**Background**

Contract sprayers and larger growers treat fields that are too wet, steep or small for a tractor. They need an electric spraying quadcopter that two people can carry, unpack at the field edge and turn round quickly between flights.

**Goals**

- Carry 30 litres (30 kg) of spray liquid.
- Fly fully loaded for 0.15 h (9 minutes), drawing 9 kW on average.
- Full thrust of at least 1.75 times the full take-off weight, for gusts and climbing.
- Spray at least 10 L/min in all, with a drop size that the operator can change in flight.
- Follow the ground, sense obstacles ahead and give the pilot a forward view.

**Constraints**

- Supply: 68.4 V nominal, to suit the operators' charging sets.
- Mass with battery and empty tank: 50 kg at most, for a two-person lift.
- Packs down by hand, without tools, into 1.8 x 0.8 x 0.8 m of a pickup bed.
- Tank and battery come out without tools.
- Withstands a landing at three times full weight, touching on two feet first, on rough ground with ridges up to 60 mm high.
- Works outdoors in the wet, in contact with crop chemicals, and is rinsed after use.
- Volume: 1,200 a year.
- Price: a middle-priced working machine. Running cost and easy repair count for more than looks.
- The maker has an ordinary machine shop, with outside suppliers for sheet metal, castings, forgings, profiles, tube work, plastics, composites, rubber, circuit boards and coating. Motors, sensors and other standard units can be bought.

The designer's answer:

**What 30 litres does to the aircraft**

I budget 42.3 kg with battery and empty tank, so 72.3 kg full: 709 N, or 177 N per rotor in the hover. For the structure I take 370 N per rotor at full thrust.

The 9 kW limit sets the rotor size. At 1,270 mm diameter a disc has 1.27 m². Ideal hover power is 177^1.5 / √(2 × 1.225 × 1.27) = 1.34 kW, or 5.4 kW for four. At an assumed 60% overall efficiency that makes 4 × 1.34 / 0.6 = 8.9 kW, which leaves no room for a heavier aircraft. Rotors of 1,000 mm would raise it by 1.27 times, to about 11 kW. Rotors of 1,450 mm would overlap in plan, because the hubs stand 1,397 mm apart lengthwise. At 1,270 mm the discs clear each other by about 127 mm.

**A frame round the tank**

A central body with the tank slung below would put the tank between the legs and make it awkward to remove. I use a rectangular frame instead. The tank drops in from above, the battery stands behind it and the electronics sit in a nose ahead. The liquid is near the middle. The price is 13.3 kg of battery 334 mm behind it. By itself that moves the centre of mass back by 13.3 × 334 / 72.3 = 61 mm when full, and by 105 mm when empty. The nose offsets only part of it, so the rear rotors work harder.

The frame is two 26 x 60 mm box beams, two channel crossbeams and four corner blocks, all extruded aluminium. Welding would soften the 6063-T6 and need straightening. Here eight M5 screws hold each corner, and a bent beam can be replaced. One corner profile holds the post, hinge lug, stop face and latch eye, and serves all four corners.

**Arms that pack past each other**

Arms that fold down would meet the legs and spray gear, so they swing on vertical pins. The front arms are 64 mm higher than the rear ones. That exceeds the 51.4 mm over their rubber sleeves, so the two arms of a side lie one above the other in a moulded cradle. Folded, with the rear blades pointing forward, the aircraft measures about 1.57 x 0.69 x 0.69 m.

Full thrust bends an arm at its hinge with 370 × 0.689 = 255 N·m. The tube is carbon fibre, 50 mm outside and 46 inside. Where it leaves the root it sees 370 × 579 / 3,480 = 62 MPa. An aluminium tube of that size would add about 0.25 kg per arm.

The 10 mm pin carries the lifting moment. The latch holds only the moment in plan, which comes from the rotor's 5° lean and the motor's torque: (370 × sin 5° × 0.689 + 27) / 0.0695 = 710 N. Four disc springs press the arm on its stop with 1,230 N. A rigid over-centre latch would need setting on each aircraft, whereas the springs absorb the scatter of the parts. The lever's cross pin ends on a 3.6° wedge that locks by friction, and a plastic catch holds the toe as well.

**Rotors that fold, driven without gears**

Each motor drives its rotor directly. In the hover, with 70% rotor efficiency, it needs 1.9 kW at 1,850 rpm, or 10 N·m against 14 rated. At full thrust and 2,600 rpm it needs about 21 N·m against 27 peak. Two sealed 6003 bearings carry thrust and tilt. The hover takes about 33 A per speed controller, against 60 A continuous.

The lean of the motors adds to their yaw torque. Blades pivot on 8 mm shoulder bolts between two plates and straighten as they spin. They are moulded in carbon-filled nylon round a bronze bush, since the cheaper glass-filled kind leaves too little margin against flutter. Laid-up carbon blades would be stiffer but dearer, and blades are wear parts. The softer material asks for a deep shank and a whirl test.

**Getting liquid to the drops**

Pressure nozzles tie drop size to flow and clog. Spinning discs let the operator set drop size by speed, so I hang two under each rear arm, in the downwash. At 10 L/min each disc flings 0.042 kg/s, which takes 0.0417 × 1,571 × 0.033² = 0.071 N·m at 15,000 rpm. The motor is rated for 0.07, so full flow with the finest drops overloads it, even before air drag is counted. A stronger motor is needed.

Two pumps, each rated 8 L/min at 1.5 bar, sit on a tee under the tank. Their magnetic couplings need no shaft seal. Hoses run through a flow meter, along the tank and through the rear hinges into the tubes. A valve on each rear arm stops drips.

**Four feet on rough ground**

Each skid is one bent 22 x 2.5 mm aluminium tube, with two legs and an arch whose underside is 79 mm up. At three times full weight on two feet, each takes 1,064 N. On flat ground the load can act up to 99 mm inside the outermost point of the lower bend. Taken as a plain cantilever, the tube then sees 1,064 × 99 / 673 = 157 MPa. That is close to the least yield of 6063-T6, about 170, so the skids are of 6082, bent before it is hardened to T6, when it yields at 250 MPa or more. Two cross braces stop the legs from spreading.

**Processes at 1,200 a year**

- Long constant sections are extruded.
- Four to eight of most arm parts per aircraft pay for moulds, die-casting dies and the root's forging die.
- The tank is rotomoulded, since one a machine doesn't carry a blow-moulding tool.
- Flat metal plates are laser-cut or, for the rotor clamps, stamped.
- Stators, magnet rings, controllers, pumps, battery and sensors are bought. The rotor motors' housings are cast and their shafts turned.

**Wires, water and rinsing**

Power goes from a bus board in the rear crossbeam to each arm in AWG8 silicone wire, through lined holes in the hinges. Controllers are potted, and nose and bus case are gasketed. Front leads lie in ducts along the inner faces of the side beams. Motor commands go by CAN, with a PWM line as backup.

**Building it and keeping it flying**

The frame comes first, with the bus case in its tail, then skids and nose. Finished arms are pinned on, followed by tank, rotors and battery. In the field the tank is freed by four finger latches, one plug and two push-in hoses. The battery slides up its guides once a plunger is pulled. A rotor comes off with four screws.

**Check against the brief**

- 30 litres: met; the tank holds about 38.
- 9 minutes at 9 kW: missed at the likely mass. It uses 1.35 of the pack's 2.05 kWh. If the empty aircraft comes to 47 kg, though, a full hover takes 5.4 × (77 / 72.3)^1.5 / 0.6 = 9.9 kW, which is over the limit. The rotors must grow to at least 1,270 × 9.9 / 9 = 1,397 mm, on longer arms, which costs packed length. That only just reaches 9 kW, before the added blade and tube are weighed, so mass must come off as well, and the hover power has to be measured.
- Thrust: to be tested. 4 × 370 × cos 5° / 709 gives 2.08, if the blades deliver it. At 77 kg the battery moves the centre of mass back by 58 mm. To keep level, the front rotors can then give only 370 × 641 / 757 = 313 N each, and 2 × (370 + 313) × cos 5° / 755 leaves 1.80 against 1.75. The true balance has to be worked out before release.
- 10 L/min and drop size: missed at the discs' top speed, otherwise to be tested. Pump ratings total 16 L/min; the disc motors are overloaded at full flow and top speed, and must be replaced by stronger ones.
- Ground following, obstacle sensing and view: two radars and a camera are fitted; to be tested.
- 68.4 V: met, with an 18-cell pack.
- 50 kg: to be weighed. The budget is 42.3 kg, but a tally of pieces and wiring comes nearer 47.
- Packed size without tools: to be checked. The model folds to 1.57 x 0.69 x 0.69 m, but rotors of 1,397 mm on arms 70 mm longer bring the length to 1.57 + 0.064 + 2 × 0.07 = 1.77 m, just inside 1.8, with about 90 mm between the discs. If the measured hover power asks for still larger rotors, that room is soon gone.
- Tank and battery without tools: met.
- Landing: to be tested. If the full aircraft comes to 77 kg, the skid tube sees 157 × 77 / 72.3 = 167 MPa on flat ground, against a yield of 250; clamps, sockets and landings on a ridge are unproven. The arch clears 60 mm ridges, but the load from a ridge has to be worked out.
- Wet and chemicals: to be tested.
- Price: not costed; pieces, bought units, assembly and wear parts have to be priced before release.

Weak spots, all still open:

- In glass-filled nylon, blade flutter is estimated to start above 3,000 rpm, only some 15% over top speed. The carbon-filled nylon is stiffer, at a higher price, but how much margin it gives is unproven. The blades must pass the whirl test at their new length.
- Bursts of 360 A or more exceed the battery socket's continuous rating of 300 A for seconds. The socket and the pack are therefore specified for 450 A over 10 s, and the burst has to be measured against that.
- The arm feeds have no fuses of their own. Each needs one on the bus board that passes its controller's 150 A peaks; its size and its place on the board have to be worked out.
- The arm hoses bend to 22 mm when folded and are estimated to kink below 18. Repeated folding has to confirm that; if they kink, they need a wider path through the hinge.
- One side must be folded fully before the other. With only the front arms folded, the empty aircraft is close to tipping back, and longer arms bring it closer. The skids' rear feet must reach further back; how far has to be worked out, and it adds bending in the tube.

The model that follows doesn't have the larger rotors, the longer arms, the savings in mass, the stronger disc motors, the arm fuses or the longer reach of the rear feet yet. It can't be released before these are worked out and drawn.

design.py (build123d, millimetres) builds the pieces and their assembly, and ends with product, the parts list, where each made piece names the folder of its shop programs. Its other words: bodies: what moves as one, the first standing still; joins: how the copies of a body hold; joints: a tree, each at 0 in the pose drawn; stops: copies that meet at the end of a range; followers: pushed along until they touch; order: each copy with the way it comes from, and how far; show: about six seconds of the product at work; bends: pressed aside as the other moves; limbs: a latch, tab or flap that bends as part of its piece; carries: the load of its use; yearly: how many are made in a year; spec: the ratings, loads, sizes and flows of such a product; drives: what moves each axis; tools: tool points with their payload; balances: it walks, flies, swims or balances; harnesses: wires and cables with their ends, holds and runs, cut to length. Part 1 of 5:

FILE: design.py
"""Agricultural spraying quadcopter, 30 litres: x forward, y to the left, z up, skids on z = 0."""
import math
from collections import namedtuple
from functools import cache

from build123d import *


CUT, KEEP = Mode.SUBTRACT, Mode.INTERSECT
PX, NX, PY, NY, PZ, NZ = (1, 0, 0), (-1, 0, 0), (0, 1, 0), (0, -1, 0), (0, 0, 1), (0, 0, -1)
BOTH = (1, -1)
PITCH = {3: 0.5, 4: 0.7, 5: 0.8, 6: 1, 8: 1.25, 10: 1.5, 12: 1, 24: 1.5}  # ISO 261; M12 and M24 are fine
DRAFT = 1
LEAN = math.tan(math.radians(DRAFT))
# A hole: its mouth, the way out of it, diameter, depth, kind (drill, flat, ream or tap), and whether it is blind
Bore = namedtuple("Bore", "at out d depth kind blind", defaults=("drill", False))

# ---- Layout
CORNERS = {"front right": (1, -1), "front left": (1, 1), "rear left": (-1, 1), "rear right": (-1, -1)}
ROTOR_ANGLES = (153, 266, 238, 232)
HINGE_X, HINGE_Y = 264, 201  # middle of the faces on which an open arm stops
FRONT_ARM_Z, REAR_ARM_Z = 541, 477  # the front arms fold back over the rear ones
ARM_ANGLE, ARM_LENGTH, MOTOR_TILT = 50, 689, 5
FRONT_FOLD, REAR_FOLD = 133, 130
TUBE_D, TUBE_WALL = 50, 2

# ---- Beams
BEAM_H, PORT_Z, PORT_D, PORT_BOSS = 60, 24, 4.2, 9
SIDE_W, SIDE_Y, SIDE_Z, SIDE_WALL, SIDE_PORT, SIDE_PAD = 26, 165, 466, 1.8, 7, 4.5
CROSS_W, CROSS_X, CROSS_Z, CROSS_WEB, CROSS_FLANGE, CROSS_PORT = 30, 255, 460, 4, 7, 9
BLOCK, BLOCK_X, BLOCK_Y, BLOCK_Z = 44, 260, 160, 392
SIDE_END, CROSS_END = BLOCK_X - BLOCK / 2, BLOCK_Y - BLOCK / 2
SIDE_OUT, SIDE_IN = SIDE_Y + SIDE_W / 2, SIDE_Y - SIDE_W / 2
WEB_OUT = CROSS_X + CROSS_W / 2
SCREW_SEAT = 39  # metal under the heads of the frame screws
DUCT_W, DUCT_H, DUCT_L, DUCT_WALL, DUCT_SLIT, DUCT_SCREW_X = 18, 44, 300, 1.5, 9, 110
DUCT_Y, DUCT_TIE_X, DUCT_TIE_Z = SIDE_IN - DUCT_W / 2, 140, 14
HOLDER_W, HOLDER_T, HOLDER_Z0, HOLDER_WEB, HOLDER_SCREW_X = 28, 5, 420, 4, 20
JAW_T, JAW_MOUTH, JAW_REACH = 5, 45, 21  # the mouth is 6.4 narrower than the sleeve that snaps through it
GUARD_X, GUARD_T = (227, 263), 0.7  # the sleeve on which a folded arm lies in its cradle
WHIP_X, WHIP_LEAN, AERIAL_HOLE, HOSE_D, HOSE_CLIP_X, HOSE_CLIP_DROP = -34, 9, 7, 10, -160, 14
TANK_LATCH_X, TANK_LATCH_W, TANK_LATCH_T, TANK_LATCH_R, TANK_LATCH_REACH, TANK_LATCH_TAIL = 194, 16, 4, 12, 25.5, 19
POST_L, POST_W, POST_T, POST_FOOT, POST_PITCH, POST_PIVOT_D, DETENT_R, DETENT_HOLE, BALL_D = 30, 13, 4, 9, 16, 7, 8, 2.5, 3

# ---- Fold hinge
PIN_D, PIN_OFFSET, LUG_R, FORK_IN, FORK_OUT, FORK_FLOOR = 10, 26, 12.5, 22.15, 32, 189
HEAD_END, LATCH_EYE_HALF, LATCH_EYE_R = 284, 8, 7
CABLE_WAY_D, REAR_WAY_Z, LINER_T = 26, 465, 1
POCKET_W, POCKET_Z, POCKET_DEEP, POCKET_R = 32, (501, 565), 38, 7
ROOT_L, ROOT_STEP, ROOT_R, ROOT_NECK_R, ROOT_FLOOR, ROOT_BORE = 110, 70, 29, 28, 22, 50.2
KNUCKLE_R, KNUCKLE_HALF, BUSH_D, BUSH_L, SPOT_D, THROAT_D, THROAT_Y, FORGE_DRAFT = 13, 22, 12, 12, 27, 32, 4, 3
PAD_Y, PAD_HALF, PAD_L, STOP_FACE_Y = 34, 12, 92, -15
TUBE_SCREW_X = (58, 82)

# ---- Fold latch, in the arm's frame. The lever turns on the corner block. Its cross pin rides up the cone of a tappet in the arm's root and onto its flat,
# and so presses the arm on its stop face through four disc springs: 1230 N shut, against 710 N from the rotor at the most. They give 0.9 kN a mm, and are 0.8 short of flat.
# The flat is a wedge of 3.6 degrees to the pin's path, which locks itself; a catch holds the lever's toe as well
LEVER_PIVOT, DOWEL_D, DOWEL_SEAT, DOWEL_RUN, DOWEL_L = (-8, 46), 8.01, 7.98, 8.1, (24, 35)  # ISO 8734, 8 m6
LEVER_PLAN = [(-18, 12.5), (-1, 12.5), (10, 18), (60, 18), (76, 12), (102, 11)]  # x, half width
LEVER_ROOM = [(-19, 8.2), (-0.5, 8.2), (10.5, 13.5), (59, 13.5), (75, 8.5), (99, 7.6)]
LEVER_RIM = [(-8, 36.5), (9, 36.5), (17, 27), (52, 27), (74, 44), (102.5, 44)]  # x, y: the skirts come down round the root's sleeve
LEVER_TOP, LEVER_WEB, LEVER_EDGE, TOE_END, TOE_TOP, TOE_HALF = 56.5, 3, 2.5, 105, 51.5, 7
TOWER_X, TOWER_HALF, TAPPET_Y = (7, 19), 9.5, 43.5
DISC_SPRING, STACK_COUNT, STACK_L = (18, 8.2, 1), 4, 4.8  # DIN 2093; the stack is 6 long when free
TAPPET_R, TAPPET_HEAD_T, TAPPET_FLAT_R, TAPPET_RAMP, TAPPET_LIFT = 3.99, 4.2, 5, 0.85, 0.3
CATCH_HALF, CATCH_FOOT, CATCH_LEAF, CATCH_ROOT_Y, CATCH_BARB, CATCH_END = 10, 3.5, 1.6, 31.5, 1.4, 130

# ---- Skids
SKID_D, SKID_WALL, SKID_BEND = 22, 2.5, 48
LEG_X, LEG_Y, LEG_TOP, LEG_KNEE, LEG_SCREW_Z = 265, 164, 428, 382, 408
FOOT_X, FOOT_IN_X, FOOT_Y, ARCH_X, ARCH_Y, ARCH_Z = 367, 232, 218, 158, 206, 90
BRACE_D, FRONT_BRACE_Z, REAR_BRACE_Z, BRACE_GAP = 20, 260, 175, 15
FRONT_BRACE_WALL, REAR_BRACE_WALL = 1.5, 3  # the rear one bears the radar's screws
TEE_WALL, TEE_HALF, TEE_BRANCH, TEE_SLIT, TEE_SEAT, TEE_BOSS = 3, 28, 44, 0.3, 4.5, 12
RADAR_D, RADAR_L, RADAR_DROP, RADAR_POST_Y = 76, 124, 57, 45

# ---- Motor mount and motor; z from the arm's axis, x outward along the arm
MOUNT_HALF, MOUNT_BORE, MOUNT_R, MOUNT_PAD, DECK_Z, DECK_T, DECK_HALF = 33, 50.05, 28.5, 31, 50, 6, 54
EAR_Y, EAR_LOW, EAR_HIGH, MOUNT_SLIT, CLAMP_SCREW_X, CLAMP_SCREW_Y = 41, -7, 10, 2, 20, 34.5
MOTOR_SCREWS = [(22 * i, 47 * j) for i in BOTH for j in BOTH]
BASE_R, BASE_T, BASE_VENT, BASE_VENT_D = 62, 3.5, (42, 24), 18
BEARING_IN, BEARING_OUT, BEARING_W, BEARING_Z = 17, 35, 10, (56, 82)  # 6003
BEARING_SEAT, JOURNAL, WAVE_H = 34.98, 16.975, 1.5  # N7 and f6: the inner rings slide on, and retaining compound sets under the wave washer's preload
HUB_TOP, PILOT_D = BEARING_Z[1] + BEARING_W, 20
STATOR_D, STATOR_BORE, STATOR_Z, STATOR_H, SLOTS, POLES, RING_D, AIR_GAP = 112, 46, 70, 22, 36, 42, 126, 0.6
BELL_R, BELL_Z, BELL_EAVE, BELL_TOP, BELL_SEAT, BELL_WALL, BELL_VENTS = 66, 64, 97.5, 104, 110.5, 2.5, 12
SHAFT_HEAD_D, SHAFT_PRESS, SHAFT_END, SHIM_T = 22, 17.04, 52.5, 0.5
HUB_SCREWS = [(13 * i, 13 * j) for i in BOTH for j in BOTH]
POD_WALL, POD_TOP, POD_BOTTOM, POD_SCREW_Z, POD_TIES = 2, 62, -33.5, 47, [(70, 19), (44, -19)]
# Corners of the pod's belt, from the tip round to the tube: bearing, radius, z of its lower and upper crease, z where its bevel has run into the collar, radius at the floor
POD_BELT = [(0, 81.5, 0, 35, 60, 53), (17, 83.5, 0, 35, 60, 54.5), (46, 81, 2, 31, 50, 51), (76, 80, 6, 27, 42, 48), (105, 79, 9, 26, 41, 47),
            (131, 75, 10, 26, 41, 47), (156, 70, 10, 28, 43, 47), (180, 69, 10, 30, 45, 47)]
POD_WINDOW = (-50.5, 19, 22, 28)  # x, z, length, height: phase leads on one side, cooling air on the other

# ---- Rotor
PIVOT_R, PLATE_T, PLATE_R, PLATE_END_R, BOLT_D, WASHER_T, EYE_R, EYE_T = 42, 4, 27, 14, 8, 1, 19, 16
HUB_SPACER_D, HUB_SPACER_L, EYE_BUSH_D = 10, EYE_T + 2 * WASHER_T, 14
BLADE_Z = BELL_SEAT + PLATE_T + WASHER_T + EYE_T / 2
# From the pivot: span, chord, pitch angle, thickness, rise, sweep, and the share of the shank's oval in the section.
# The deep shank and sections with their mass well forward keep flutter above 3000 rpm
BLADE_ROWS = [(2, 36, 0, 21.5, 0, 0, 1), (20, 32, 0, 15.5, 0, 0, 1), (42, 38, 7, 12, 0, -1, 0.4), (70, 56, 15, 7.8, 0, -5, 0), (110, 81, 18, 6.3, 0, -9, 0),
              (165, 88, 17.5, 6.5, 1, -10, 0), (250, 80, 15, 6.5, 2.5, -8, 0), (350, 68, 12, 6.5, 5, -6, 0), (450, 55, 9.5, 5.4, 8.5, -4, 0),
              (530, 43, 8, 3.9, 11.5, -4, 0), (570, 34, 7.5, 3, 13, -6, 0), (593, 20, 7, 2.2, 14, -10, 0)]
# Eye and shank are cored from above, down to an even skin. The flutes: span, y of the middle one, and their pitch
BLADE_SKIN, EYE_CORES, EYE_CORE_R, EYE_CORE_D, FLUTE_W, FLUTE_WAY = 4, 10, 12.8, 5.4, 4.6, {20: (0, 9), 42: (1.5, 9.4), 70: (5.5, 8.8), 110: (11, 8.4)}

# ---- Speed controller and its cradle; y toward the controller
ESC_X, ESC_Y, ESC_HALF, ESC_FINS = (-206, -66), (30, 66), 35, 9
ESC_SCREWS = [(x, 27 * k) for x in (-110, -170) for k in BOTH]
CRADLE_Y, CRADLE_WALL, CRADLE_HALF, FAIRING_END, FAIRING_RIM = 28, 2.5, 33, -278, 12
RIB_X, CRADLE_END = [-72.5 - 15 * k for k in range(8)], -70
BAND_X, BAND_W, BAND_T, BRIDGE_HALF = (-80, -196), 9, 0.8, 12
TUBE_SLOT, TRIM_T = (-241, 58, 22), 1  # x, length, width

# ---- Atomizers; z from the top of the hanger, x toward the other one of the pair
HANGER_ROOF = 4.5
ATOMIZER_PITCH, BRACKET_T, BRACKET_SCREWS, HANGER_SCREW_X, VALVE_X = 216, 6, [(-196, 46), (-172, 46)], 8, -66
HANGER = [(17, 0), (18.3, -66), (24.7, -78), (25.4, -119.5)]
SPRAY_WALL, BARREL_R, BARREL_TOP, BARREL_END, SPRAY_MOTOR_R, SPRAY_MOTOR_TOP, SKIRT_SCREW_Z = 2.5, 29.5, -122, -172, 22.5, -108, -113
COLLAR_R, COLLAR_T, COLLAR_ROOM_R, COLLAR_SCREW_Y, FEED_Z = 20, 12, 8, 14, -178
DISC_R, DISC_Z, DISC_T, DISC_HUB_Z, DISC_RIBS = 33, -191, 2, -181, 24
DRIVER_X, DRIVER_Z, DRIVER_SCREW_Z, LEAD_HOLE_Z = (21, 50), (-68, -14), (-26, -54), -90
HOSE_BORE, FEED_HOSE_D, FEED_BORE, HOSE_GRIP, BARREL_FLATS = 7.5, 8, 6, 14, 10  # all hoses end in push-in sockets
ARM_HOSE_BORE = 6.5  # a thick wall keeps it open round the knuckle of a folded arm
FEED_STUD_BORE, UNION_FLOOR, UNION_SEAL = 4, -36, (8, 12, 0, 2.5)  # the elbow's stud squeezes the seal on the floor of the valve's union

# ---- Tank: whole outlines seen from the side (x, z), half outlines from the front (y, z) and above (x, y)
TANK_WALL, TANK_BLEND, TANK_SEAT, TANK_FLOOR, TANK_TOP = 3, 3, SIDE_Z + BEAM_H / 2, 222, 644
TANK_UPPER = dict(side=[(-226, TANK_SEAT), (234, TANK_SEAT), (234, 598), (124, TANK_TOP), (-190, TANK_TOP), (-226, 606)],
                  front=[(170, TANK_SEAT), (166, 604), (105, TANK_TOP)], plan=[(233, 0), (230, 146), (212, 172), (-210, 172), (-222, 154), (-225, 0)], radius=8)
TANK_HUMP = dict(side=[(-219, 540), (-70, 540), (-126, 656), (-200, 656), (-219, 622)], front=[(162, 540), (162, 616), (98, 656)], radius=8)
SILL_X, SILL_Y, SILL_FOOT, SILL_TOP = SIDE_END - 2, 156, TANK_SEAT + 1, TANK_SEAT + 17  # a sill at each end locates the tank between the corner blocks
TANK_SILLS = dict(side=[(-SILL_X, SILL_FOOT), (SILL_X, SILL_FOOT), (SILL_X, SILL_TOP), (-SILL_X, SILL_TOP)], front=[(SILL_Y, SILL_FOOT), (SILL_Y, SILL_TOP)], radius=6)
# The belly, from under its floor up into the shoulder: z, x of its back and front, half width, and how full the section is (2 is an ellipse)
BELLY_ROWS = [(216, 30, 162, 42, 3.4), (228, 2, 181, 66, 3.4), (246, -20, 196, 87, 3.5), (272, -42, 208, 106, 3.7), (305, -68, 216, 121, 4), (345, -98, 219, 129, 4.3),
              (390, -131, 214, 131, 4.6), (434, -157, 201, 131, 4.8), (476, -161, 196, 131, 4.8), (520, -161, 196, 131, 4.8)]
RECESS_X, RECESS_Y, RECESS_Z, RECESS_EDGE = 172, 156, (516, 576), 5.5
FILLER_X, FILLER_D, FILLER_TOP, FILLER_MOUTH, CAP_WALL, CAP_SKIRT = 40, 144, 666, 126, 3, 17
FILLER_LEAD, FILLER_STARTS, LUG_SIZE, NECK_LUG_T, LUG_DROP, NECK_LUG, CAP_LUG = 16, 4, 3.5, 3, 12, 56, 20  # a quick thread; its lugs' spans in degrees
DRAIN_X, OUTLET_X, FITTING_D, FITTING_FLANGE = 50, 138, 24, 36
CAP_SEAL_T, CAP_SEAL_FREE, GASKET_T, GASKET_FREE = 3, 4, 2, 3  # squeezed and free
WELD_T, SPIGOT_D, SPIGOT_L, SPIGOT_BORE, BOSS_H, TEE_PLATE = 3, 22.3, 16, 16, 8, 3  # the fittings that are spin-welded under the floor
TEE_BOLTS = [(x, 30 * k) for x in (-16, 8) for k in BOTH]
LEVEL_AT = (90, 0)
PUMP_Y, PUMP_Z, PUMP_R, PUMP_L, PUMP_DIP, TEE_FACE, PUMP_SCREW_X = 48, 186, 26, 97, 12, 22, 14.5
PUMP_FINS, PUMP_CAN_R = 16, 21
IMPELLER_R, METER_Z, METER_SCREW_Y = 21, 404, 54

# ---- Nose
NOSE_WALL, NOSE_FLOOR, NOSE_RIM, NOSE_SHELF, NOSE_FRONT = 2.5, 446, 570, CROSS_Z + BEAM_H / 2, 366
NOSE_PLAN = [(NOSE_FRONT, 100), (320, 136), (241, 136)]
TRAY_SCREW_Y, NOSE_WAYS, NOSE_WAY_Z = (58, 98), ((109, 24), (85, 14), (44, 7)), 464  # y and diameter for power, signals and aerial
TRAY_SLEEVE_D, TRAY_SLEEVE_SEAT = 7, 6.95  # pressed-in sleeves take the preload of the tray's screws
LID_FOOT, LID_TOP, LID_DECK, LID_CHEEK, ANTENNA_AT, ANTENNA_D, ANTENNA_H = NOSE_RIM + GASKET_T, 590, 578, 48, (266, 108), 38, 56
LID_SCREWS = [(x, k * y, k * facing) for k in BOTH for x, y, facing in ((247, 76, 180), (279, 130, 90), (360, 97, 26))]  # x, y, the way its wall faces
LID_THREAD, NOTCH_R, NOTCH_DROP = 9, 10, 14  # a notch takes a slit U-grommet
SIDE_PLATE_AT, SIDE_PLATE_SIZE, SIDE_PLATE_T = (299, 482), (30, 64), 1.5
SNOUT_TOP, SNOUT_LOW, SNOUT_REACH, SNOUT_LEAN, SNOUT_EDGE, WINDOW_W, WINDOW_Z = 20, -110, 57, 9, 10, 74, (-99, 0)
SNOUT_PLAN = [(SNOUT_REACH + 1, 44), (31, 73), (-2, 94), (-45, 114)]  # square to the leaning face
SNOUT_CUTAWAY = [(0, -70), (22, -112)]  # x, z: the rim sweeps forward to the chin
SNOUT_CREASE, SNOUT_STEPS = [(-20, 4), (29, -6), (21, -40), (29, -56), (22, -92), (2, -104)], ((7, 2.2), (0, 4.4))  # x, z; each step lies so far ahead of it, and so proud
SNOUT_SCREWS = [(62 * k, z) for k in BOTH for z in (-16, -62)]
RADAR_SCREWS, RADAR_PLUG_Z = [(30 * k, -40) for k in BOTH], -60
HUB_AT, HUB_SIZE, HUB_HOLES = (316, 0, 457), (56, 164), [(23 * i, 77 * j) for i in BOTH for j in BOTH]
# Trunk, flight controller, front radar, camera, payload, front right and left arm, terrain radar
HUB_PLUGS = {"J1": (-4, 51), "J2": (-22.5, -32), "J3": (22.5, -46), "J4": (22.5, -28), "J5": (4, 74), "J6": (0, -77), "J7": (22.5, 48), "J8": (-22.5, -52)}
CAMERA_AT, CAMERA_SIZE, CAMERA_DIP, HEADLAMP_AT, HEADLAMP_SIZE, HEADLAMP_DIP = (385, 0, -19), (30, 36, 30), 25, (381, 55, -11), (20, 28, 32), 12  # from the tray's underside
CAMERA_SCREWS, FLOOR_WAYS = [(353, 22 * k) for k in BOTH], [(353, 0, 12), (352, 72, 14), (352, -72, 12)]  # camera, payload, breather

# ---- Battery and bus board
BATTERY_X, BATTERY_HALF, BATTERY_Z, BATTERY_HEAD_Z = (-392, -276), 112, (278, 562), (449, 548)
GUIDE_HALF, GUIDE_SCREW_Y, GUIDE_SCREW_Z, PLUNGER_X, PLUNGER_Z, CHEEK_T = 48, 146, 40, -346, 430, 8
TONGUE_X, TONGUE_TAPER, FLARE, LEAD_IN = -326, 2.5, 4, 15  # off the pack's middle: turned round, the pack lands on the crossbeam, above the contacts
BUS_SIZE, BUS_T, BUS_HOLES, BUS_POST = (196, 32), 2, [(x * i, 0) for x in (91, 61) for i in BOTH], 6
BUS_POWER, BUS_SIGNAL, BUS_TRUNK = {"front": (73, 0), "rear": (44, 9)}, (26, 11), (40, -7)
SOCKET_W, SOCKET_H, SOCKET_X, SOCKET_SCREWS = 36, 24, -290, [(34 * i, 11 * j) for i in BOTH for j in BOTH]
SOCKET_PINS, SOCKET_PIN_D, TERMINAL_H, BOARD_T = [(11, 0), (-11, 0)], 10, 3.5, 1.6
CASE_SIZE, CASE_WALL, CASE_FLOOR, CASE_RIM, CASE_FOOT_D, CASE_BOSS, BACK_GASKET_T = (202, 36.6), 2, -4.6, 67, 7, 12, 2  # from the board's back
COVER_SIZE, COVER_T, COVER_SKIRT, COVER_SCREWS = (215, 60), 2.5, 8, [(x * i, 23.7 * j) for x in (22, 84) for i in BOTH for j in BOTH]


# ---- Shapes that many pieces use

def at(point, z=PZ, x=None):
    return Location(Plane(origin=point, x_dir=x, z_dir=z))


def spot(place, *point):
    return tuple((place * Pos(*point)).position)


def way(place, direction=PZ):
    return tuple(Vector(spot(place, *Vector(direction).normalized())) - place.position)


def brick(x, y, z):
    (x0, x1), (y0, y1), (z0, z1) = (sorted(v) if isinstance(v, tuple) else (-v, v) for v in (x, y, z))
    return Solid.make_box(x1 - x0, y1 - y0, z1 - z0, Plane((x0, y0, z0)))


def peg(start, direction, r, length, draft=0):
    plane = Plane(origin=start, z_dir=direction)
    return Solid.make_cone(r, r - length * math.tan(math.radians(draft)), length, plane) if draft else Solid.make_cylinder(r, length, plane)


def turned(profile):
    """A body of revolution about z, from its (radius, z) corners."""
    with BuildPart() as body:
        with BuildSketch(Plane.XZ):
            Polygon(*profile, align=None)
        revolve(axis=Axis.Z)
    return body.part


def ring(inside, outside, z0, z1):
    return turned([(inside / 2, z0), (outside / 2, z0), (outside / 2, z1), (inside / 2, z1)])


def anticlockwise(points):
    return points if sum(a[0] * b[1] - a[1] * b[0] for a, b in zip(points, points[1:] + points[:1])) > 0 else points[::-1]


def outline(points, mode=Mode.ADD):
    return Polygon(*anticlockwise(list(points)), align=None, mode=mode)


def shrunk(points, less):
    """The corners of a polygon whose sides have all moved in by so much."""
    corners = [Vector(p) for p in anticlockwise(list(points))]
    inward = [Vector(PZ).cross(b - a).normalized() for a, b in zip(corners, corners[1:] + corners[:1])]
    return [tuple(p + (m + n) * (less / (1 + m.dot(n))))[:2] for p, m, n in zip(corners, inward[-1:] + inward, inward)]


def cutters(holes):
    """What the drills, reamers and taps take out."""
    tools = []
    for hole in holes:
        r, end = hole.d / 2, -hole.depth
        profile = [(0, 0), (r, 0), (r, end)]
        if hole.blind and hole.kind == "tap":
            r, end = r - PITCH[hole.d] / 2, end - 3 * PITCH[hole.d]
            profile += [(r, -hole.depth), (r, end)]
        point = 0.6 * r if hole.blind and hole.kind != "flat" else 0
        tools.append(at(hole.at, hole.out) * turned(profile + [(0, end - point)]))
    return tools


def faceted(side=None, front=None, plan=None, radius=4, inset=0, draft=0):
    """A convex body with rounded edges, symmetric about y = 0, that has these outlines; inset gives the room inside a wall."""
    views = [(Plane.XZ, side), (Plane.YZ, front and front + [(-y, z) for y, z in front[::-1] if y]),
             (Plane.XY, plan and plan + [(x, -y) for x, y in plan[::-1] if y])]
    with BuildPart() as body:
        for k, (plane, corners) in enumerate(v for v in views if v[1]):
            with BuildSketch(plane):
                outline(corners)
                offset(amount=-radius, kind=Kind.INTERSECTION)
            extrude(amount=900, both=True, mode=KEEP if k else Mode.ADD)
        if draft:  # for a mould that parts at y = 0
            with BuildSketch(Plane.XZ):
                outline(side)
                offset(amount=-radius - 0.1, kind=Kind.INTERSECTION)
            extrude(amount=max(y for y, _ in front), both=True, taper=draft, mode=KEEP)
        offset(amount=radius - inset, kind=Kind.ARC)
    return body.part


def drafted(plane, length, width, r, height, draft=DRAFT):
    """A rounded rectangle on the plane that narrows as it rises."""
    less = abs(height) * math.tan(math.radians(draft))
    with BuildPart() as body:
        for level, gone in ((0, 0), (height, less)):
            with BuildSketch(plane.offset(level)):
                RectangleRounded(length - 2 * gone, width - 2 * gone, r) if r else Rectangle(length - 2 * gone, width - 2 * gone)
        loft(ruled=True)
    return body.part


def across(x, y, z):
    """The plane through a point that faces +y, with its x along x."""
    return Plane((x, y, z), PX, PY)


def other_hand(piece):
    with BuildPart() as mirrored:
        mirror(piece, about=Plane.XZ)
    return mirrored.part


# ---- Frame

SIDE_PORTS = [(SIDE_PORT * i, PORT_Z * j) for i in BOTH for j in BOTH]
CROSS_PORTS = [(CROSS_PORT * i, PORT_Z * j) for i in BOTH for j in BOTH]
TANK_LATCH_SCREWS = [i * TANK_LATCH_X + j * POST_PITCH / 2 for i in BOTH for j in BOTH]
SIDE_HOLES = ([Bore((k * SIDE_END, y, z), (k, 0, 0), 5, 15, "tap") for k in BOTH for y, z in SIDE_PORTS]
              + [Bore((x, SIDE_W / 2, 0), PY, 4, 8, "tap") for x in TANK_LATCH_SCREWS + [HOLDER_SCREW_X, -HOLDER_SCREW_X, HOSE_CLIP_X]]
              + [Bore((k * DUCT_SCREW_X, -SIDE_W / 2, 0), NY, 4, 8, "tap") for k in BOTH]
              + [Bore((WHIP_X, SIDE_W / 2, 0), PY, 6, 8, "tap"), Bore((WHIP_X, -SIDE_W / 2, 0), NY, AERIAL_HOLE, 6)])
CROSS_END_HOLES = [Bore((x, k * CROSS_END, z), (0, k, 0), 5, 15, "tap") for k in BOTH for x, z in CROSS_PORTS]
FRONT_CROSS_HOLES = (CROSS_END_HOLES + [Bore((0, k * y, BEAM_H / 2), PZ, 5, 10, "tap") for k in BOTH for y in TRAY_SCREW_Y]
                     + [Bore((0, k * METER_SCREW_Y, -BEAM_H / 2), NZ, 4, 10, "tap") for k in BOTH]
                     + [Bore((CROSS_W / 2, k * y, NOSE_WAY_Z - CROSS_Z), PX, d, 6) for k in BOTH for y, d in NOSE_WAYS])
REAR_CROSS_HOLES = CROSS_END_HOLES + [Bore((CROSS_W / 2, y, z), PX, 3, 6, "tap") for y, z in BUS_HOLES + SOCKET_SCREWS]


def side_beam_section():
    """A closed box with four screw ports, and a pad for threads on each tall wall."""
    with BuildSketch() as section:
        RectangleRounded(SIDE_W, BEAM_H, 2)
        with BuildSketch(mode=CUT) as room:
            Rectangle(SIDE_W - 2 * SIDE_WALL, BEAM_H - 2 * SIDE_WALL)
            with Locations(*[(y + math.copysign(2, y), z + math.copysign(2, z)) for y, z in SIDE_PORTS]):
                RectangleRounded(PORT_BOSS + 4, PORT_BOSS + 4, PORT_BOSS / 2, mode=CUT)
            with GridLocations(SIDE_W, 0, 2, 1):
                RectangleRounded(2 * SIDE_PAD, 11, 1, mode=CUT)
        with Locations(*SIDE_PORTS):
            Circle(PORT_D / 2, mode=CUT)
    return section.sketch


def make_side_beam():
    with BuildPart() as beam:
        extrude(Plane.YZ * side_beam_section(), SIDE_END, both=True)
        add(cutters(SIDE_HOLES), mode=CUT)
    return beam.part


def crossbeam_section():
    """A channel that is open toward the tank."""
    with BuildSketch() as section:
        RectangleRounded(CROSS_W, BEAM_H, 1)
        with Locations((-CROSS_WEB - 5, 0)):
            Rectangle(CROSS_W + 10, BEAM_H - 2 * CROSS_FLANGE, mode=CUT)
        with Locations(*CROSS_PORTS):
            Circle(PORT_BOSS / 2 + 0.5)
            Circle(PORT_D / 2, mode=CUT)
    return section.sketch


def make_front_crossbeam():
    with BuildPart() as beam:
        extrude(Plane.XZ * crossbeam_section(), CROSS_END, both=True)
        add(cutters(FRONT_CROSS_HOLES), mode=CUT)
    return beam.part


SOCKET_WINDOW = (SOCKET_W + 3, SOCKET_H + 3, 4.5)


def make_rear_crossbeam():
    with BuildPart() as beam:
        extrude(Plane.XZ * crossbeam_section(), CROSS_END, both=True)
        with BuildSketch(Plane.YZ):
            RectangleRounded(*SOCKET_WINDOW)
        extrude(amount=CROSS_W, mode=CUT)
        add(cutters(REAR_CROSS_HOLES), mode=CUT)
    return beam.part


def by_hinge(along, aside):
    """A point of a corner block's plan, given along the open arm and toward its latch."""
    c, s = math.cos(math.radians(ARM_ANGLE)), math.sin(math.radians(ARM_ANGLE))
    return HINGE_X - BLOCK_X + along * c + aside * s, HINGE_Y - BLOCK_Y + along * s - aside * c


def corner_section():
    """Post, hinge lug, stop face and the latch lever's eye in one profile."""
    lug, eye = by_hinge(0, -PIN_OFFSET), by_hinge(*LEVER_PIVOT)
    with BuildSketch() as section:
        RectangleRounded(BLOCK, BLOCK, 2)
        outline([lug, by_hinge(0, PAD_Y), by_hinge(LEVER_PIVOT[0] + LATCH_EYE_R, LEVER_PIVOT[1]), (eye[0], eye[1] - LATCH_EYE_R), (0, eye[1] - LATCH_EYE_R),
                 (-BLOCK / 2, 10), (-BLOCK / 2, BLOCK / 2 + 8), (lug[0] - LUG_R + 0.5, lug[1] - 3)])
        with Locations(lug):
            Circle(LUG_R)
        with Locations(eye):
            Circle(LATCH_EYE_R)
    return section.sketch


def corner_holes(arm_z):
    half, front = BLOCK / 2, arm_z == FRONT_ARM_Z
    leg = (LEG_X - BLOCK_X, LEG_Y - BLOCK_Y)
    holes = [Bore((*by_hinge(0, -PIN_OFFSET), arm_z + FORK_OUT), PZ, PIN_D, 2 * FORK_OUT, "ream"),
             Bore((*leg, BLOCK_Z), NZ, SKID_D + 0.4, LEG_TOP - BLOCK_Z, "flat", True),
             Bore((leg[0], half, LEG_SCREW_Z), PY, 5.5, 10), Bore((leg[0], -half, LEG_SCREW_Z), NY, 5, 15, "tap"),
             Bore((0, -half + POCKET_DEEP, arm_z), NY, CABLE_WAY_D, FORK_FLOOR - CROSS_END - POCKET_DEEP + 0.5, "flat", True) if front
             else Bore((0, -half, REAR_WAY_Z), NY, CABLE_WAY_D, FORK_FLOOR - CROSS_END + 0.5, "flat", True)]
    holes.append(Bore((*by_hinge(*LEVER_PIVOT), arm_z + LATCH_EYE_HALF), PZ, DOWEL_RUN, 2 * LATCH_EYE_HALF))
    for x, z in CROSS_PORTS:
        x, z = CROSS_X + x - BLOCK_X, CROSS_Z + z
        face = FORK_FLOOR - BLOCK_Y if abs(z - arm_z) < FORK_IN else half
        holes += [Bore((x, face, z), PY, 9.5, face + half - SCREW_SEAT, "flat", True), Bore((x, -half, z), NY, 5.5, SCREW_SEAT)]
    for y, z in SIDE_PORTS:
        y, z = SIDE_Y + y - BLOCK_Y, SIDE_Z + z
        face = HEAD_END - BLOCK_X if abs(z - arm_z) < FORK_OUT + 5 else half
        holes += [Bore((face, y, z), PX, 9.5, face + half - SCREW_SEAT, "flat", True), Bore((SCREW_SEAT - half, y, z), PX, 5.5, SCREW_SEAT)]
    if front:  # lightening
        return holes + [Bore((0, -half, REAR_WAY_Z - 2), NY, CABLE_WAY_D, POCKET_DEEP, "flat", True)]
    return holes + [Bore((half, GUIDE_SCREW_Y - BLOCK_Y, CROSS_Z + k * GUIDE_SCREW_Z), PX, 5, 12, "tap", True) for k in BOTH]


@cache
def corner_block(arm_z):
    half, top = BLOCK / 2, arm_z + FORK_OUT
    with BuildPart() as block:
        extrude(Plane.XY.offset(BLOCK_Z) * corner_section(), top - BLOCK_Z)
        under = (BLOCK_Z, arm_z - FORK_OUT)
        add([brick(60, (half, 90), under), brick((half, 60), 90, under)], mode=CUT)
        add(brick(60, (FORK_FLOOR - BLOCK_Y, 90), (arm_z - FORK_IN, arm_z + FORK_IN)), mode=CUT)
        add([brick((HEAD_END - BLOCK_X, 60), 90, (arm_z + k * LATCH_EYE_HALF, arm_z + k * 40)) for k in BOTH], mode=CUT)
        if arm_z == FRONT_ARM_Z:
            with BuildSketch(across(0, -half, sum(POCKET_Z) / 2)):
                RectangleRounded(POCKET_W, POCKET_Z[1] - POCKET_Z[0], POCKET_R)
            extrude(amount=POCKET_DEEP, mode=CUT)
        for tool in cutters(corner_holes(arm_z)):
            add(tool, mode=CUT)
    return block.part


def make_front_left_corner():
    return corner_block(FRONT_ARM_Z)


def make_front_right_corner():
    return other_hand(corner_block(FRONT_ARM_Z))


def make_rear_right_corner():
    return corner_block(REAR_ARM_Z)


def make_rear_left_corner():
    return other_hand(corner_block(REAR_ARM_Z))


DUCT_HOLES = ([Bore((k * DUCT_SCREW_X, DUCT_W / 2, 0), PY, 4.5, 3) for k in BOTH] + [Bore((WHIP_X, DUCT_W / 2, 0), PY, 12, 3)]
              + [Bore((i * DUCT_TIE_X, 5 * j, k * DUCT_H / 2), (0, 0, k), 4.9, 4) for i in BOTH for j in BOTH for k in BOTH])  # for cable ties


def duct_section():
    with BuildSketch() as section:
        RectangleRounded(DUCT_W, DUCT_H, 3)
        RectangleRounded(DUCT_W - 2 * DUCT_WALL, DUCT_H - 2 * DUCT_WALL, 3 - DUCT_WALL, mode=CUT)
        with Locations((-DUCT_W / 2, 0)):
            Rectangle(6, DUCT_SLIT, mode=CUT)
    return section.sketch


def make_cable_duct():
    with BuildPart() as duct:
        extrude(Plane.YZ * duct_section(), DUCT_L / 2, both=True)
        add(cutters(DUCT_HOLES), mode=CUT)
    return duct.part


def folded_y(fold):
    """How far outside the side beam a folded arm's axis passes the middle of the frame."""
    past = math.radians(ARM_ANGLE + fold - 180)
    x, y = by_hinge(0, -PIN_OFFSET)
    return BLOCK_Y + y + PIN_OFFSET / math.cos(past) - (BLOCK_X + x) * math.tan(past) - SIDE_OUT


FOLDED = {"front": (folded_y(FRONT_FOLD), FRONT_ARM_Z - SIDE_Z), "rear": (folded_y(REAR_FOLD), REAR_ARM_Z - SIDE_Z)}
HOLDER_HOLES = [Bore((k * HOLDER_SCREW_X, HOLDER_T - 1, 0), PY, 4.5, HOLDER_T) for k in BOTH]


def holder_moulding():
    """One cradle with a pair of jaws for each folded arm, on a ribbed back. Origin: middle of the side beam's outer face."""
    (y1, z1), (y0, z0), half = *FOLDED.values(), HOLDER_W / 2
    seat, lip, t, foot = TUBE_D / 2 + GUARD_T + 0.8, JAW_MOUTH / 2, HOLDER_T, HOLDER_Z0 - SIDE_Z
    r, throat = seat + JAW_T, math.sqrt(seat**2 - lip**2)
    back = [(0, foot), (t + 3, foot), (y0 - 14, z0 - r + 5), (y0 - 16, z0 + r - 6), (y1 - 12, z1 - r + 4), (y1 - 10, z1 + r - 3), (8, z1 + r - 3), (0, z1 + r - 9)]
    pockets = [[(t, foot + t + 1), (y0 - 16, z0 - r + 10), (y0 - 16, z0 - t / 2), (t, z0 - t / 2)],
               [(t, z0 + t / 2), (y0 - 22, z0 + t / 2), (y0 - 22, z0 + r - 8), (y1 - 17, z1 - r + 2), (y1 - 17, z1 - t / 2), (t, z1 - t / 2)],
               [(t, z1 + t / 2), (y1 - 12, z1 + t / 2), (y1 - 12, z1 + r - 8), (10, z1 + r - 8), (t, z1 + r - 12)]]
    with BuildPart() as holder:
        with BuildSketch(Plane.YZ):
            outline(back)
        extrude(amount=half, taper=0.6)
        for pocket in pockets:
            with BuildSketch(Plane.YZ.offset(half)):
                outline(pocket)
            extrude(amount=HOLDER_WEB / 2 - half, taper=DRAFT, mode=CUT)
        for y, z in FOLDED.values():
            add(peg((0, y, z), PX, r, half, DRAFT))
            for k in BOTH:  # flared lips lead the arm in
                with BuildSketch(Plane.YZ):
                    outline([(y + throat, z), (y + JAW_REACH, z), (y + JAW_REACH, z + k * (lip + 7)), (y + throat, z + k * (lip + 4))])
                extrude(amount=half, taper=DRAFT)
            add(peg((0, y, z), PX, seat, half, -DRAFT), mode=CUT)
            with BuildSketch(Plane.YZ.offset(half)):
                mouth = [(y, lip), (y + throat + 2, lip), (y + JAW_REACH + 1, lip + 4), (y + r + 1, lip + 4)]
                outline([(u, z + k * v) for k in BOTH for u, v in mouth[::k]])
            extrude(amount=-half, taper=DRAFT, mode=CUT)
        add(drafted(Plane((0, (HOLDER_T - 1) / 2, 0), PY, PX), HOLDER_T - 1, 16, 0, HOLDER_SCREW_X + 7, 0.6))
        mirror(about=Plane.YZ)
    return holder.part


def make_arm_holder():
    with BuildPart() as holder:
        add(holder_moulding())
        add(cutters(HOLDER_HOLES), mode=CUT)
    return holder.part


POST_TOP = RECESS_Z[0] - SIDE_Z + 0.5
POST_HOLES = ([Bore((k * POST_PITCH / 2, POST_T, 0), PY, 4.5, POST_T) for k in BOTH]
              + [Bore((0, POST_W / 2, POST_TOP), PZ, 5, 9, "tap", True), Bore((DETENT_R, POST_W / 2, POST_TOP), PZ, 4, 5, "ream", True)])
DETENT_HOLES = [Bore((DETENT_R * x, DETENT_R * y, TANK_LATCH_T), PZ, DETENT_HOLE, TANK_LATCH_T) for x, y in ((1, 0), (0, 1))]  # shut and open


def post_section():
    with BuildSketch() as section:
        outline([(0, -POST_FOOT), (POST_T, -POST_FOOT), (POST_T, POST_TOP - 26), (POST_W, POST_TOP - 13), (POST_W, POST_TOP), (0, POST_TOP)])
        fillet(section.vertices(), 0.8)
    return section.sketch


def make_tank_latch_post():
    """Origin: between its screws, on the side beam."""
    with BuildPart() as post:
        extrude(Plane.YZ * post_section(), POST_L / 2, both=True)
        add(cutters(POST_HOLES), mode=CUT)
    return post.part


def tank_latch_outline():
    with BuildSketch() as plate:
        Circle(TANK_LATCH_R)
        with Locations((0, (TANK_LATCH_TAIL - TANK_LATCH_REACH) / 2)):
            SlotOverall(TANK_LATCH_REACH + TANK_LATCH_TAIL, TANK_LATCH_W, rotation=90)
        fillet(plate.vertices().filter_by(lambda v: math.isclose(math.hypot(v.X, v.Y), TANK_LATCH_R) and abs(v.Y) > 1), 2)
        Circle(POST_PIVOT_D / 2 + 0.15, mode=CUT)
    return plate.sketch


def make_tank_latch():
    """A finger swings it over the tank's ledge, and a ball detent keeps it shut or open. Origin: its pivot."""
    with BuildPart() as latch:
        extrude(tank_latch_outline(), TANK_LATCH_T)
        add(cutters(DETENT_HOLES), mode=CUT)
    return latch.part


GUIDE_X, GUIDE_Y = -BLOCK_X - BLOCK / 2, BATTERY_HALF + 1
GUIDE_HOLES = ([Bore((-6, GUIDE_SCREW_Y - GUIDE_Y, k * GUIDE_SCREW_Z), NX, 5.5, 6) for k in BOTH]
               + [Bore((PLUNGER_X - GUIDE_X, CHEEK_T, PLUNGER_Z - CROSS_Z), PY, 10, CHEEK_T, "tap")])


def guide_section():
    """A foot on the corner block, a cheek beside the battery, and a tongue in the battery's groove."""
    x, tail = TONGUE_X - GUIDE_X, PLUNGER_X - GUIDE_X - 11
    with BuildSketch() as section:
        outline([(0, 0), (0, 39.5), (-6, 39.5), (-6, CHEEK_T), (tail, CHEEK_T), (tail, 0), (x - 5, 0), (x - 5, -9), (x + 5, -9), (x + 5, 0)])
        fillet(section.vertices(), 0.8)
    return section.sketch


def tongue_taper(flank, end, back):
    """The (x, z) of a tapered flank, so far back from an end of the tongue."""
    return TONGUE_X - GUIDE_X + flank * (5 - TONGUE_TAPER * (1 - back / LEAD_IN)), end * (GUIDE_HALF - back)


def make_battery_guide():
    with BuildPart() as guide:
        extrude(guide_section(), GUIDE_HALF, both=True)
        with BuildSketch(Plane.XZ):
            for flank in BOTH:
                for end in BOTH:
                    tip, heel = tongue_taper(flank, end, 0), tongue_taper(flank, end, 2 * LEAD_IN)
                    outline([tip, heel, (heel[0], tip[1])])
        extrude(amount=10, mode=CUT)
        add(cutters(GUIDE_HOLES), mode=CUT)
    return guide.part


# ---- Skids

SKID_HALF = [(LEG_X, LEG_Y, LEG_TOP), (LEG_X, LEG_Y, LEG_KNEE), (FOOT_X, FOOT_Y, SKID_D / 2), (FOOT_IN_X, FOOT_Y, SKID_D / 2), (ARCH_X, ARCH_Y, ARCH_Z)]
SKID_PATH = SKID_HALF + [(-x, y, z) for x, y, z in SKID_HALF[::-1]]
SKID_HOLES = [Bore((k * LEG_X, LEG_Y + SKID_D / 2, LEG_SCREW_Z), PY, 5.5, SKID_D) for k in BOTH]
LEG_UP = (Vector(SKID_HALF[1]) - Vector(SKID_HALF[2])).normalized()
TEE_SKEW = math.degrees(math.asin(-LEG_UP.Y))
TEE_SCREWS = [(18.5, 18.5), (18.5, -13), (-17.5, 0)]


def leg_point(z):
    return Vector(SKID_HALF[1]) + LEG_UP * ((z - LEG_KNEE) / LEG_UP.Z)


def make_skid():
    with BuildPart() as skid:
        with BuildLine() as path:
            corners = [Vector(p) for p in SKID_PATH]
            last = corners[0]
            for before, corner, after in zip(corners, corners[1:], corners[2:]):
                come, go = (corner - before).normalized(), (after - corner).normalized()
                back = SKID_BEND * math.tan(math.radians(come.get_angle(go) / 2))
                Line(last, corner - come * back)
                last = corner + go * back
                TangentArc(corner - come * back, last, tangent=come)
            Line(last, corners[-1])
        with BuildSketch(Plane(SKID_PATH[0])):
            Circle(SKID_D / 2)
            Circle(SKID_D / 2 - SKID_WALL, mode=CUT)
        sweep(path=path.wire())
        add(cutters(SKID_HOLES), mode=CUT)
    return skid.part


RADAR_HOLES = [Bore((0, k * RADAR_POST_Y, BRACE_D / 2), PZ, 5.5, BRACE_D) for k in BOTH]


def brace(z, wall, holes=()):
    with BuildPart() as tube:
        with BuildSketch(Plane.XZ):
            Circle(BRACE_D / 2)
            Circle(BRACE_D / 2 - wall, mode=CUT)
        extrude(amount=round(leg_point(z).Y - BRACE_GAP), both=True)
        if holes:
            add(cutters(holes), mode=CUT)
    return tube.part


def make_front_brace():
    return brace(FRONT_BRACE_Z, FRONT_BRACE_WALL)


def make_rear_brace():
    return brace(REAR_BRACE_Z, REAR_BRACE_WALL, RADAR_HOLES)


def tee_tubes(wall, more=0):
    """The leg, along y, and the brace that leaves it toward +x."""
    branch = (math.cos(math.radians(TEE_SKEW)), math.sin(math.radians(TEE_SKEW)), 0)
    return [peg((0, -TEE_HALF - more, 0), PY, SKID_D / 2 + wall, 2 * (TEE_HALF + more)), peg((0, 0, 0), branch, BRACE_D / 2 + wall, TEE_BRANCH + more)]


def brace_clamp(threaded):
    """One half: the screws pass through it, or form their threads in its bosses."""
    with BuildPart() as half:
        add(tee_tubes(TEE_WALL))
        with BuildSketch():
            outline([(-22.5, 4), (-22.5, -4), (-10, -16), (0, -26), (18, -26), (36, -4), (34, 15), (20, 27), (0, 27), (-10, 16)])
        extrude(amount=TEE_WALL if threaded else TEE_SEAT, taper=3)
        if threaded:
            add([peg((x, y, 0), PZ, 4.4, TEE_BOSS, DRAFT) for x, y in TEE_SCREWS])
        split(bisect_by=Plane.XY.offset(TEE_SLIT))
        for tube in tee_tubes(0, 5):
            add(tube, mode=CUT)
        add([peg((x, y, 0), PZ, 1.8 if threaded else 2.35, 14, 0.55) for x, y in TEE_SCREWS], mode=CUT)
        if not threaded:
            add([peg((x, y, TEE_SEAT), PZ, 4.3, 14, -2) for x, y in TEE_SCREWS], mode=CUT)
    return half.part


def make_brace_clamp_a():
    return brace_clamp(False)


def make_brace_clamp_b():
    return other_hand(brace_clamp(True))


# ---- Arms; x along the arm from the stop face, the hinge pin toward -y, the latch toward +y

ROOT_HOLES = ([Bore((0, -PIN_OFFSET, k * ROOT_R), (0, 0, k), SPOT_D, ROOT_R - KNUCKLE_HALF, "flat", True) for k in BOTH]
              + [Bore((0, -PIN_OFFSET, KNUCKLE_HALF), PZ, BUSH_D, 2 * KNUCKLE_HALF, "ream"), Bore((0, THROAT_Y, 0), NX, THROAT_D, ROOT_FLOOR + 1, "flat", True)]
              + [Bore((x, PAD_Y, 0), PY, 5, 11, "tap") for x in TUBE_SCREW_X])
TOWER_TOP, TOWER_HOLE = LEVER_TOP - LEVER_WEB, Bore((TOWER_X[0], TAPPET_Y, 0), NX, DOWEL_RUN, TOWER_X[1] - TOWER_X[0])


def root_forging(stock=0):
    """Sleeve, knuckle, latch pad and the tappet's tower; stock is left on the faces that are milled."""
    with BuildPart() as forging:
        add(Rot(0, 90, 0) * turned([(0, -3 * stock), (ROOT_R, -3 * stock), (ROOT_R, ROOT_STEP), (ROOT_NECK_R, ROOT_STEP + 1), (ROOT_NECK_R, ROOT_L + 3 * stock), (0, ROOT_L + 3 * stock)]))
        with BuildSketch(Plane.XZ):  # draft on the ends
            outline([(-stock, 32), (-3 * stock, 0), (-stock, -32), (ROOT_L + stock, -32), (ROOT_L + 3 * stock, 0), (ROOT_L + stock, 32)])
        extrude(amount=40, both=True, mode=KEEP)
        for k in BOTH:
            add(peg((0, -PIN_OFFSET, 0), (0, 0, k), KNUCKLE_R, KNUCKLE_HALF + stock, FORGE_DRAFT))
        with BuildSketch():  # the web behind the knuckle
            outline([(2, -18), (2, -PIN_OFFSET - KNUCKLE_R + 1), (46, -22), (46, -18)])
        extrude(amount=KNUCKLE_HALF - 4, both=True, taper=FORGE_DRAFT)
        with BuildSketch():
            outline([(4, 20), (PAD_L, 20), (PAD_L, PAD_Y + 1.5), (4, PAD_Y + 1.5)])
        extrude(amount=PAD_HALF, both=True, taper=FORGE_DRAFT)
        with BuildSketch():
            outline([(TOWER_X[0] - 1.5, 30), (TOWER_X[1] + 1.5, 30), (TOWER_X[1] + 1.5, TOWER_TOP + 1.5), (TOWER_X[0] - 1.5, TOWER_TOP + 1.5)])
        extrude(amount=TOWER_HALF, both=True, taper=FORGE_DRAFT)
    return forging.part

def make_arm_root():
    with BuildPart() as root:
        add(root_forging())
        add([brick((0, TOWER_X[0]), (PAD_Y, 60), 20), brick(TOWER_X, (TOWER_TOP, 60), 20), brick((TOWER_X[1], ROOT_L), (PAD_Y, 60), 20)], mode=CUT)
        add(brick((-20, 0), (STOP_FACE_Y, 50), 40), mode=CUT)
        r = ROOT_BORE / 2
        add(Rot(0, 90, 0) * turned([(0, ROOT_FLOOR), (r, ROOT_FLOOR), (r, ROOT_L - 0.5), (r + 0.5, ROOT_L), (0, ROOT_L)]), mode=CUT)
        for tool in cutters(ROOT_HOLES + [TOWER_HOLE]):
            add(tool, mode=CUT)
    return root.part


PIN_R, PIN_HEAD_R, PIN_HEAD_T, PIN_GROOVE, PIN_END = PIN_D / 2 - 0.02, 7.5, 2, -2 * FORK_OUT - 0.3, -2 * FORK_OUT - 4
CLIP_D, CLIP_SLOT = 8, 1.05  # groove for DIN 6799


def make_hinge_pin():
    with BuildPart() as pin:
        add(turned([(0, PIN_HEAD_T), (PIN_HEAD_R, PIN_HEAD_T), (PIN_HEAD_R, 0), (PIN_R, 0), (PIN_R, PIN_END + 0.8), (PIN_R - 0.8, PIN_END), (0, PIN_END)]))
        add(ring(CLIP_D, 12, PIN_GROOVE - CLIP_SLOT, PIN_GROOVE), mode=CUT)
    return pin.part


TAPPET_X = TOWER_X[1] + STACK_L  # the underside of its head
CROSS_PIN = (TAPPET_X + TAPPET_HEAD_T + DOWEL_D / 2, TAPPET_Y)
LEVER_HOLES = [Bore((*centre, half), PZ, DOWEL_SEAT, 2 * half, "ream") for centre, (_, half) in ((LEVER_PIVOT, LEVER_PLAN[0]), (CROSS_PIN, LEVER_PLAN[2]))]


def lever_loft(plan, levels):
    """A body through the plan at each (y, how much smaller it is there)."""
    with BuildPart() as body:
        for y, less in levels:
            side = [(min(max(x, plan[0][0] + less), plan[-1][0] - less), half - less) for x, half in plan]
            with BuildSketch(across(0, y, 0)):
                outline(side + [(x, -half) for x, half in side[::-1]])
        loft(ruled=True)
    return body.part


def lever_room():
    return lever_loft([(x, half + 0.8) for x, half in LEVER_ROOM], [(TOWER_TOP - 30, 0), (TOWER_TOP, 0.8)])


def lever_casting():
    """A channel that fits over the root; its die parts at the height of the pivot."""
    (x, parting), shoulder = LEVER_PIVOT, LEVER_TOP - LEVER_EDGE
    with BuildPart() as lever:
        add(lever_loft(LEVER_PLAN, [(parting - 20, 20 * LEAN), (parting, 0), (shoulder, (shoulder - parting) * LEAN), (LEVER_TOP, LEVER_EDGE)]))
        add(drafted(across(TOE_END - 2.5, parting, 0), 5, 2 * TOE_HALF, 1, TOE_TOP - parting))
        add(lever_room(), mode=CUT)
        with BuildSketch():
            outline([(-30, parting - 0.5), (x, parting - 0.5), *LEVER_RIM, (LEVER_RIM[-1][0], 0), (-30, 0)])
            with Locations(LEVER_PIVOT):
                Circle(x - LEVER_PLAN[0][0] - 0.3, mode=CUT)
        extrude(amount=ROOT_R, both=True, mode=CUT)
    return lever.part


def make_latch_lever():
    with BuildPart() as lever:
        add(lever_casting())
        add(cutters(LEVER_HOLES), mode=CUT)
    return lever.part


TAPPET_CLIP = (6, 0.7)  # DIN 6799: groove and thickness. With the latch open it keeps the springs at 960 N
TAPPET_GROOVE = TOWER_X[0] - TAPPET_X - TAPPET_LIFT
TAPPET_END = TAPPET_GROOVE - 2.9
TAPPET_STEM = [(TAPPET_R - 0.5, TAPPET_END), (TAPPET_R, TAPPET_END + 0.5), (TAPPET_R, 0), (DISC_SPRING[0] / 2, 0)]
TAPPET_CONE = [(DISC_SPRING[0] / 2, TAPPET_HEAD_T - TAPPET_RAMP), (TAPPET_FLAT_R, TAPPET_HEAD_T)]


def make_latch_tappet():
    with BuildPart() as tappet:
        add(turned([(0, TAPPET_END), *TAPPET_STEM, *TAPPET_CONE, (0, TAPPET_HEAD_T)]))
        add(ring(TAPPET_CLIP[0], 10, TAPPET_GROOVE - TAPPET_CLIP[1], TAPPET_GROOVE + 0.1), mode=CUT)
    return tappet.part


CATCH_X = TOE_END + 0.3  # the leaf's inner face


def catch_moulding():
    """A foot on the root's pad, a leaf with a barb over the lever's toe, and a thumb pad that rocks the barb clear."""
    x, back, barb, low, top = CATCH_X, CATCH_X + CATCH_LEAF, TOE_TOP + 0.1, ROOT_NECK_R + 0.5, PAD_Y + CATCH_FOOT
    start, tip = TUBE_SCREW_X[0] - 8, TOE_END - CATCH_BARB
    profile = [(start, PAD_Y), (PAD_L + 1, PAD_Y), (PAD_L + 5, low), (back + 1, low), (back + 1, CATCH_ROOT_Y - 1), (back, CATCH_ROOT_Y), (back, barb - 1), (back + 1.5, barb),
               (back + 10, barb - 1.5), (CATCH_END - 2, barb - 11), (CATCH_END, barb - 8), (back + 11.5, barb + 2), (back + 1.5, barb + 3.6), (x + 0.8, barb + 4.6), (tip, barb + 0.8),
               (tip, barb), (x, barb), (x, CATCH_ROOT_Y + 1), (x - 1, CATCH_ROOT_Y), (PAD_L + 7, CATCH_ROOT_Y), (PAD_L + 2.6, top), (start, top)]
    with BuildPart() as catch:
        for z, less in ((-CATCH_HALF, 0.1), (0, 0), (CATCH_HALF, 0.1)):
            with BuildSketch(Plane.XY.offset(z)):
                outline(shrunk(profile, less))
        loft(ruled=True)
    return catch.part


CATCH_HOLES = [Bore((x, PAD_Y + CATCH_FOOT, 0), PY, 5.3, CATCH_FOOT) for x in TUBE_SCREW_X]


def make_latch_catch():
    with BuildPart() as catch:
        add(catch_moulding())
        add(cutters(CATCH_HOLES), mode=CUT)
    return catch.part


def arm_tube(hand):
    """Origin on the motor's axis. The latch screws and the mount's screw enter it, and so set the motor's tilt."""
    start = ROOT_FLOOR - ARM_LENGTH
    with BuildPart() as tube:
        add(Rot(0, 90, 0) * ring(TUBE_D - 2 * TUBE_WALL, TUBE_D, start, MOUNT_HALF))
        with BuildSketch(across(TUBE_SLOT[0], 0, 0)):
            SlotOverall(*TUBE_SLOT[1:])
        extrude(amount=hand * TUBE_D, mode=CUT)
        add([peg((x - ARM_LENGTH, 0, 0), way(Rot(-hand * MOTOR_TILT, 0, 0), (0, hand, 0)), 2.75, TUBE_D) for x in TUBE_SCREW_X], mode=CUT)
        add([peg((0, 0, 0), NY, 2.75, TUBE_D), peg((VALVE_X, 0, 0), NZ, 6.25, TUBE_D)], mode=CUT)
    return tube.part


def make_ccw_arm_tube():
    return arm_tube(1)


def make_cw_arm_tube():
    return arm_tube(-1)


LOCK_PAD_Y = -33
MOUNT_HOLES = ([Bore((x, y, DECK_Z), PZ, 5.5, DECK_T) for x, y in MOTOR_SCREWS] + [Bore((0, 0, DECK_Z), PZ, PILOT_D, DECK_T, "flat")]
               + [Bore((k * CLAMP_SCREW_X, CLAMP_SCREW_Y, EAR_LOW), NZ, 5.5, -EAR_LOW, "flat", True) for k in BOTH]
               + [Bore((k * CLAMP_SCREW_X, CLAMP_SCREW_Y, MOUNT_SLIT / 2), NZ, 5, EAR_HIGH - MOUNT_SLIT / 2, "tap") for k in BOTH]
               + [Bore((k * HANGER_SCREW_X, 0, -MOUNT_PAD), NZ, 4, 7, "tap") for k in BOTH] + [Bore((0, LOCK_PAD_Y, 0), NY, 5, 9, "tap")]
               + [Bore((0, k * DECK_HALF, POD_SCREW_Z), (0, k, 0), 3, 7, "tap", True) for k in BOTH])


def mount_section(bore=MOUNT_BORE):
    """A ring round the tube, two struts and the motor's deck."""
    with BuildSketch() as section:
        Circle(MOUNT_R)
        under = DECK_Z - DECK_T
        outline([(-DECK_HALF, DECK_Z), (-DECK_HALF, under), (-26, under), (-22, under + 2), (22, under + 2), (26, under), (DECK_HALF, under), (DECK_HALF, DECK_Z)])
        for k in BOTH:
            outline([(k * 16, 20), (k * 19.5, 18), (k * 32, under + 1), (k * 28, under + 1)])
        outline([(24, EAR_LOW), (EAR_Y, EAR_LOW), (EAR_Y, EAR_HIGH), (24, EAR_HIGH)])
        outline([(-12, -25), (-8, -MOUNT_PAD), (8, -MOUNT_PAD), (12, -25)])
        outline([(-26, 10), (LOCK_PAD_Y, 6), (LOCK_PAD_Y, -6), (-26, -10)])
        Circle(bore / 2, mode=CUT)
    return section.sketch


def make_motor_mount():
    with BuildPart() as mount:
        extrude(Plane.YZ * mount_section(), MOUNT_HALF, both=True)
        add(peg((-MOUNT_HALF, 0, 0), PX, MOUNT_BORE / 2 + 0.5, 1, 45), mode=CUT)
        add(brick(MOUNT_HALF, (0, EAR_Y), MOUNT_SLIT / 2), mode=CUT)
        add(cutters(MOUNT_HOLES), mode=CUT)
    return mount.part


@cache
def pod_skin(inset=0):
    """The whole pod as one body, open upward: a round collar under the bell, a faceted belt all round, and a faceted bowl."""
    corners = []
    for bearing, r, low, high, top, foot in POD_BELT + [(-a, *rest) for a, *rest in POD_BELT[-2:0:-1]]:
        meridian = [(foot - 1.3 * inset, POD_BOTTOM - 1), (r - 1.03 * inset, low + inset / 3), (r - 1.03 * inset, high - inset / 3), (BELL_R - 2 - 1.35 * inset, top)]
        corners.append([spot(Rot(0, 0, bearing), radius, 0, z) for radius, z in meridian])
    with BuildPart() as skin:
        add(Solid.make_loft([Wire.make_polygon(crease) for crease in (*zip(*corners), [(x / 2, y / 2, POD_TOP + 10) for *_, (x, y, _) in corners])], ruled=True))
        add(Rot(0, 0, -90) * peg((0, 0, POD_WINDOW[1]), PZ, BELL_R - inset, 100))
        with BuildSketch(Plane.YZ):
            floor = POD_BOTTOM + inset
            outline([(0, floor), (90, floor + 90 * LEAN), (90, -60), (-90, -60), (-90, floor + 90 * LEAN)])
        extrude(amount=100, both=True, mode=CUT)
    return skin.part


def pod_openings():
    """For the arm tube, and below for the atomizer's hanger or as a drain."""
    return [peg((-30, 0, 0), NX, TUBE_D / 2 + 0.3, 100), peg((0, 0, -20), NZ, HANGER[0][0] + 0.8, 80)]


POD_WELLS = [(0, DECK_HALF, POD_SCREW_Z, 3.6), *[(x, 0, z, 4.6) for x, z in POD_TIES]]  # x, y of the seat, z, radius


def pod_wells(more):
    return [peg((x, y + POD_WALL - more, z), PY, r + more, 70, -DRAFT) for x, y, z, r in POD_WELLS]
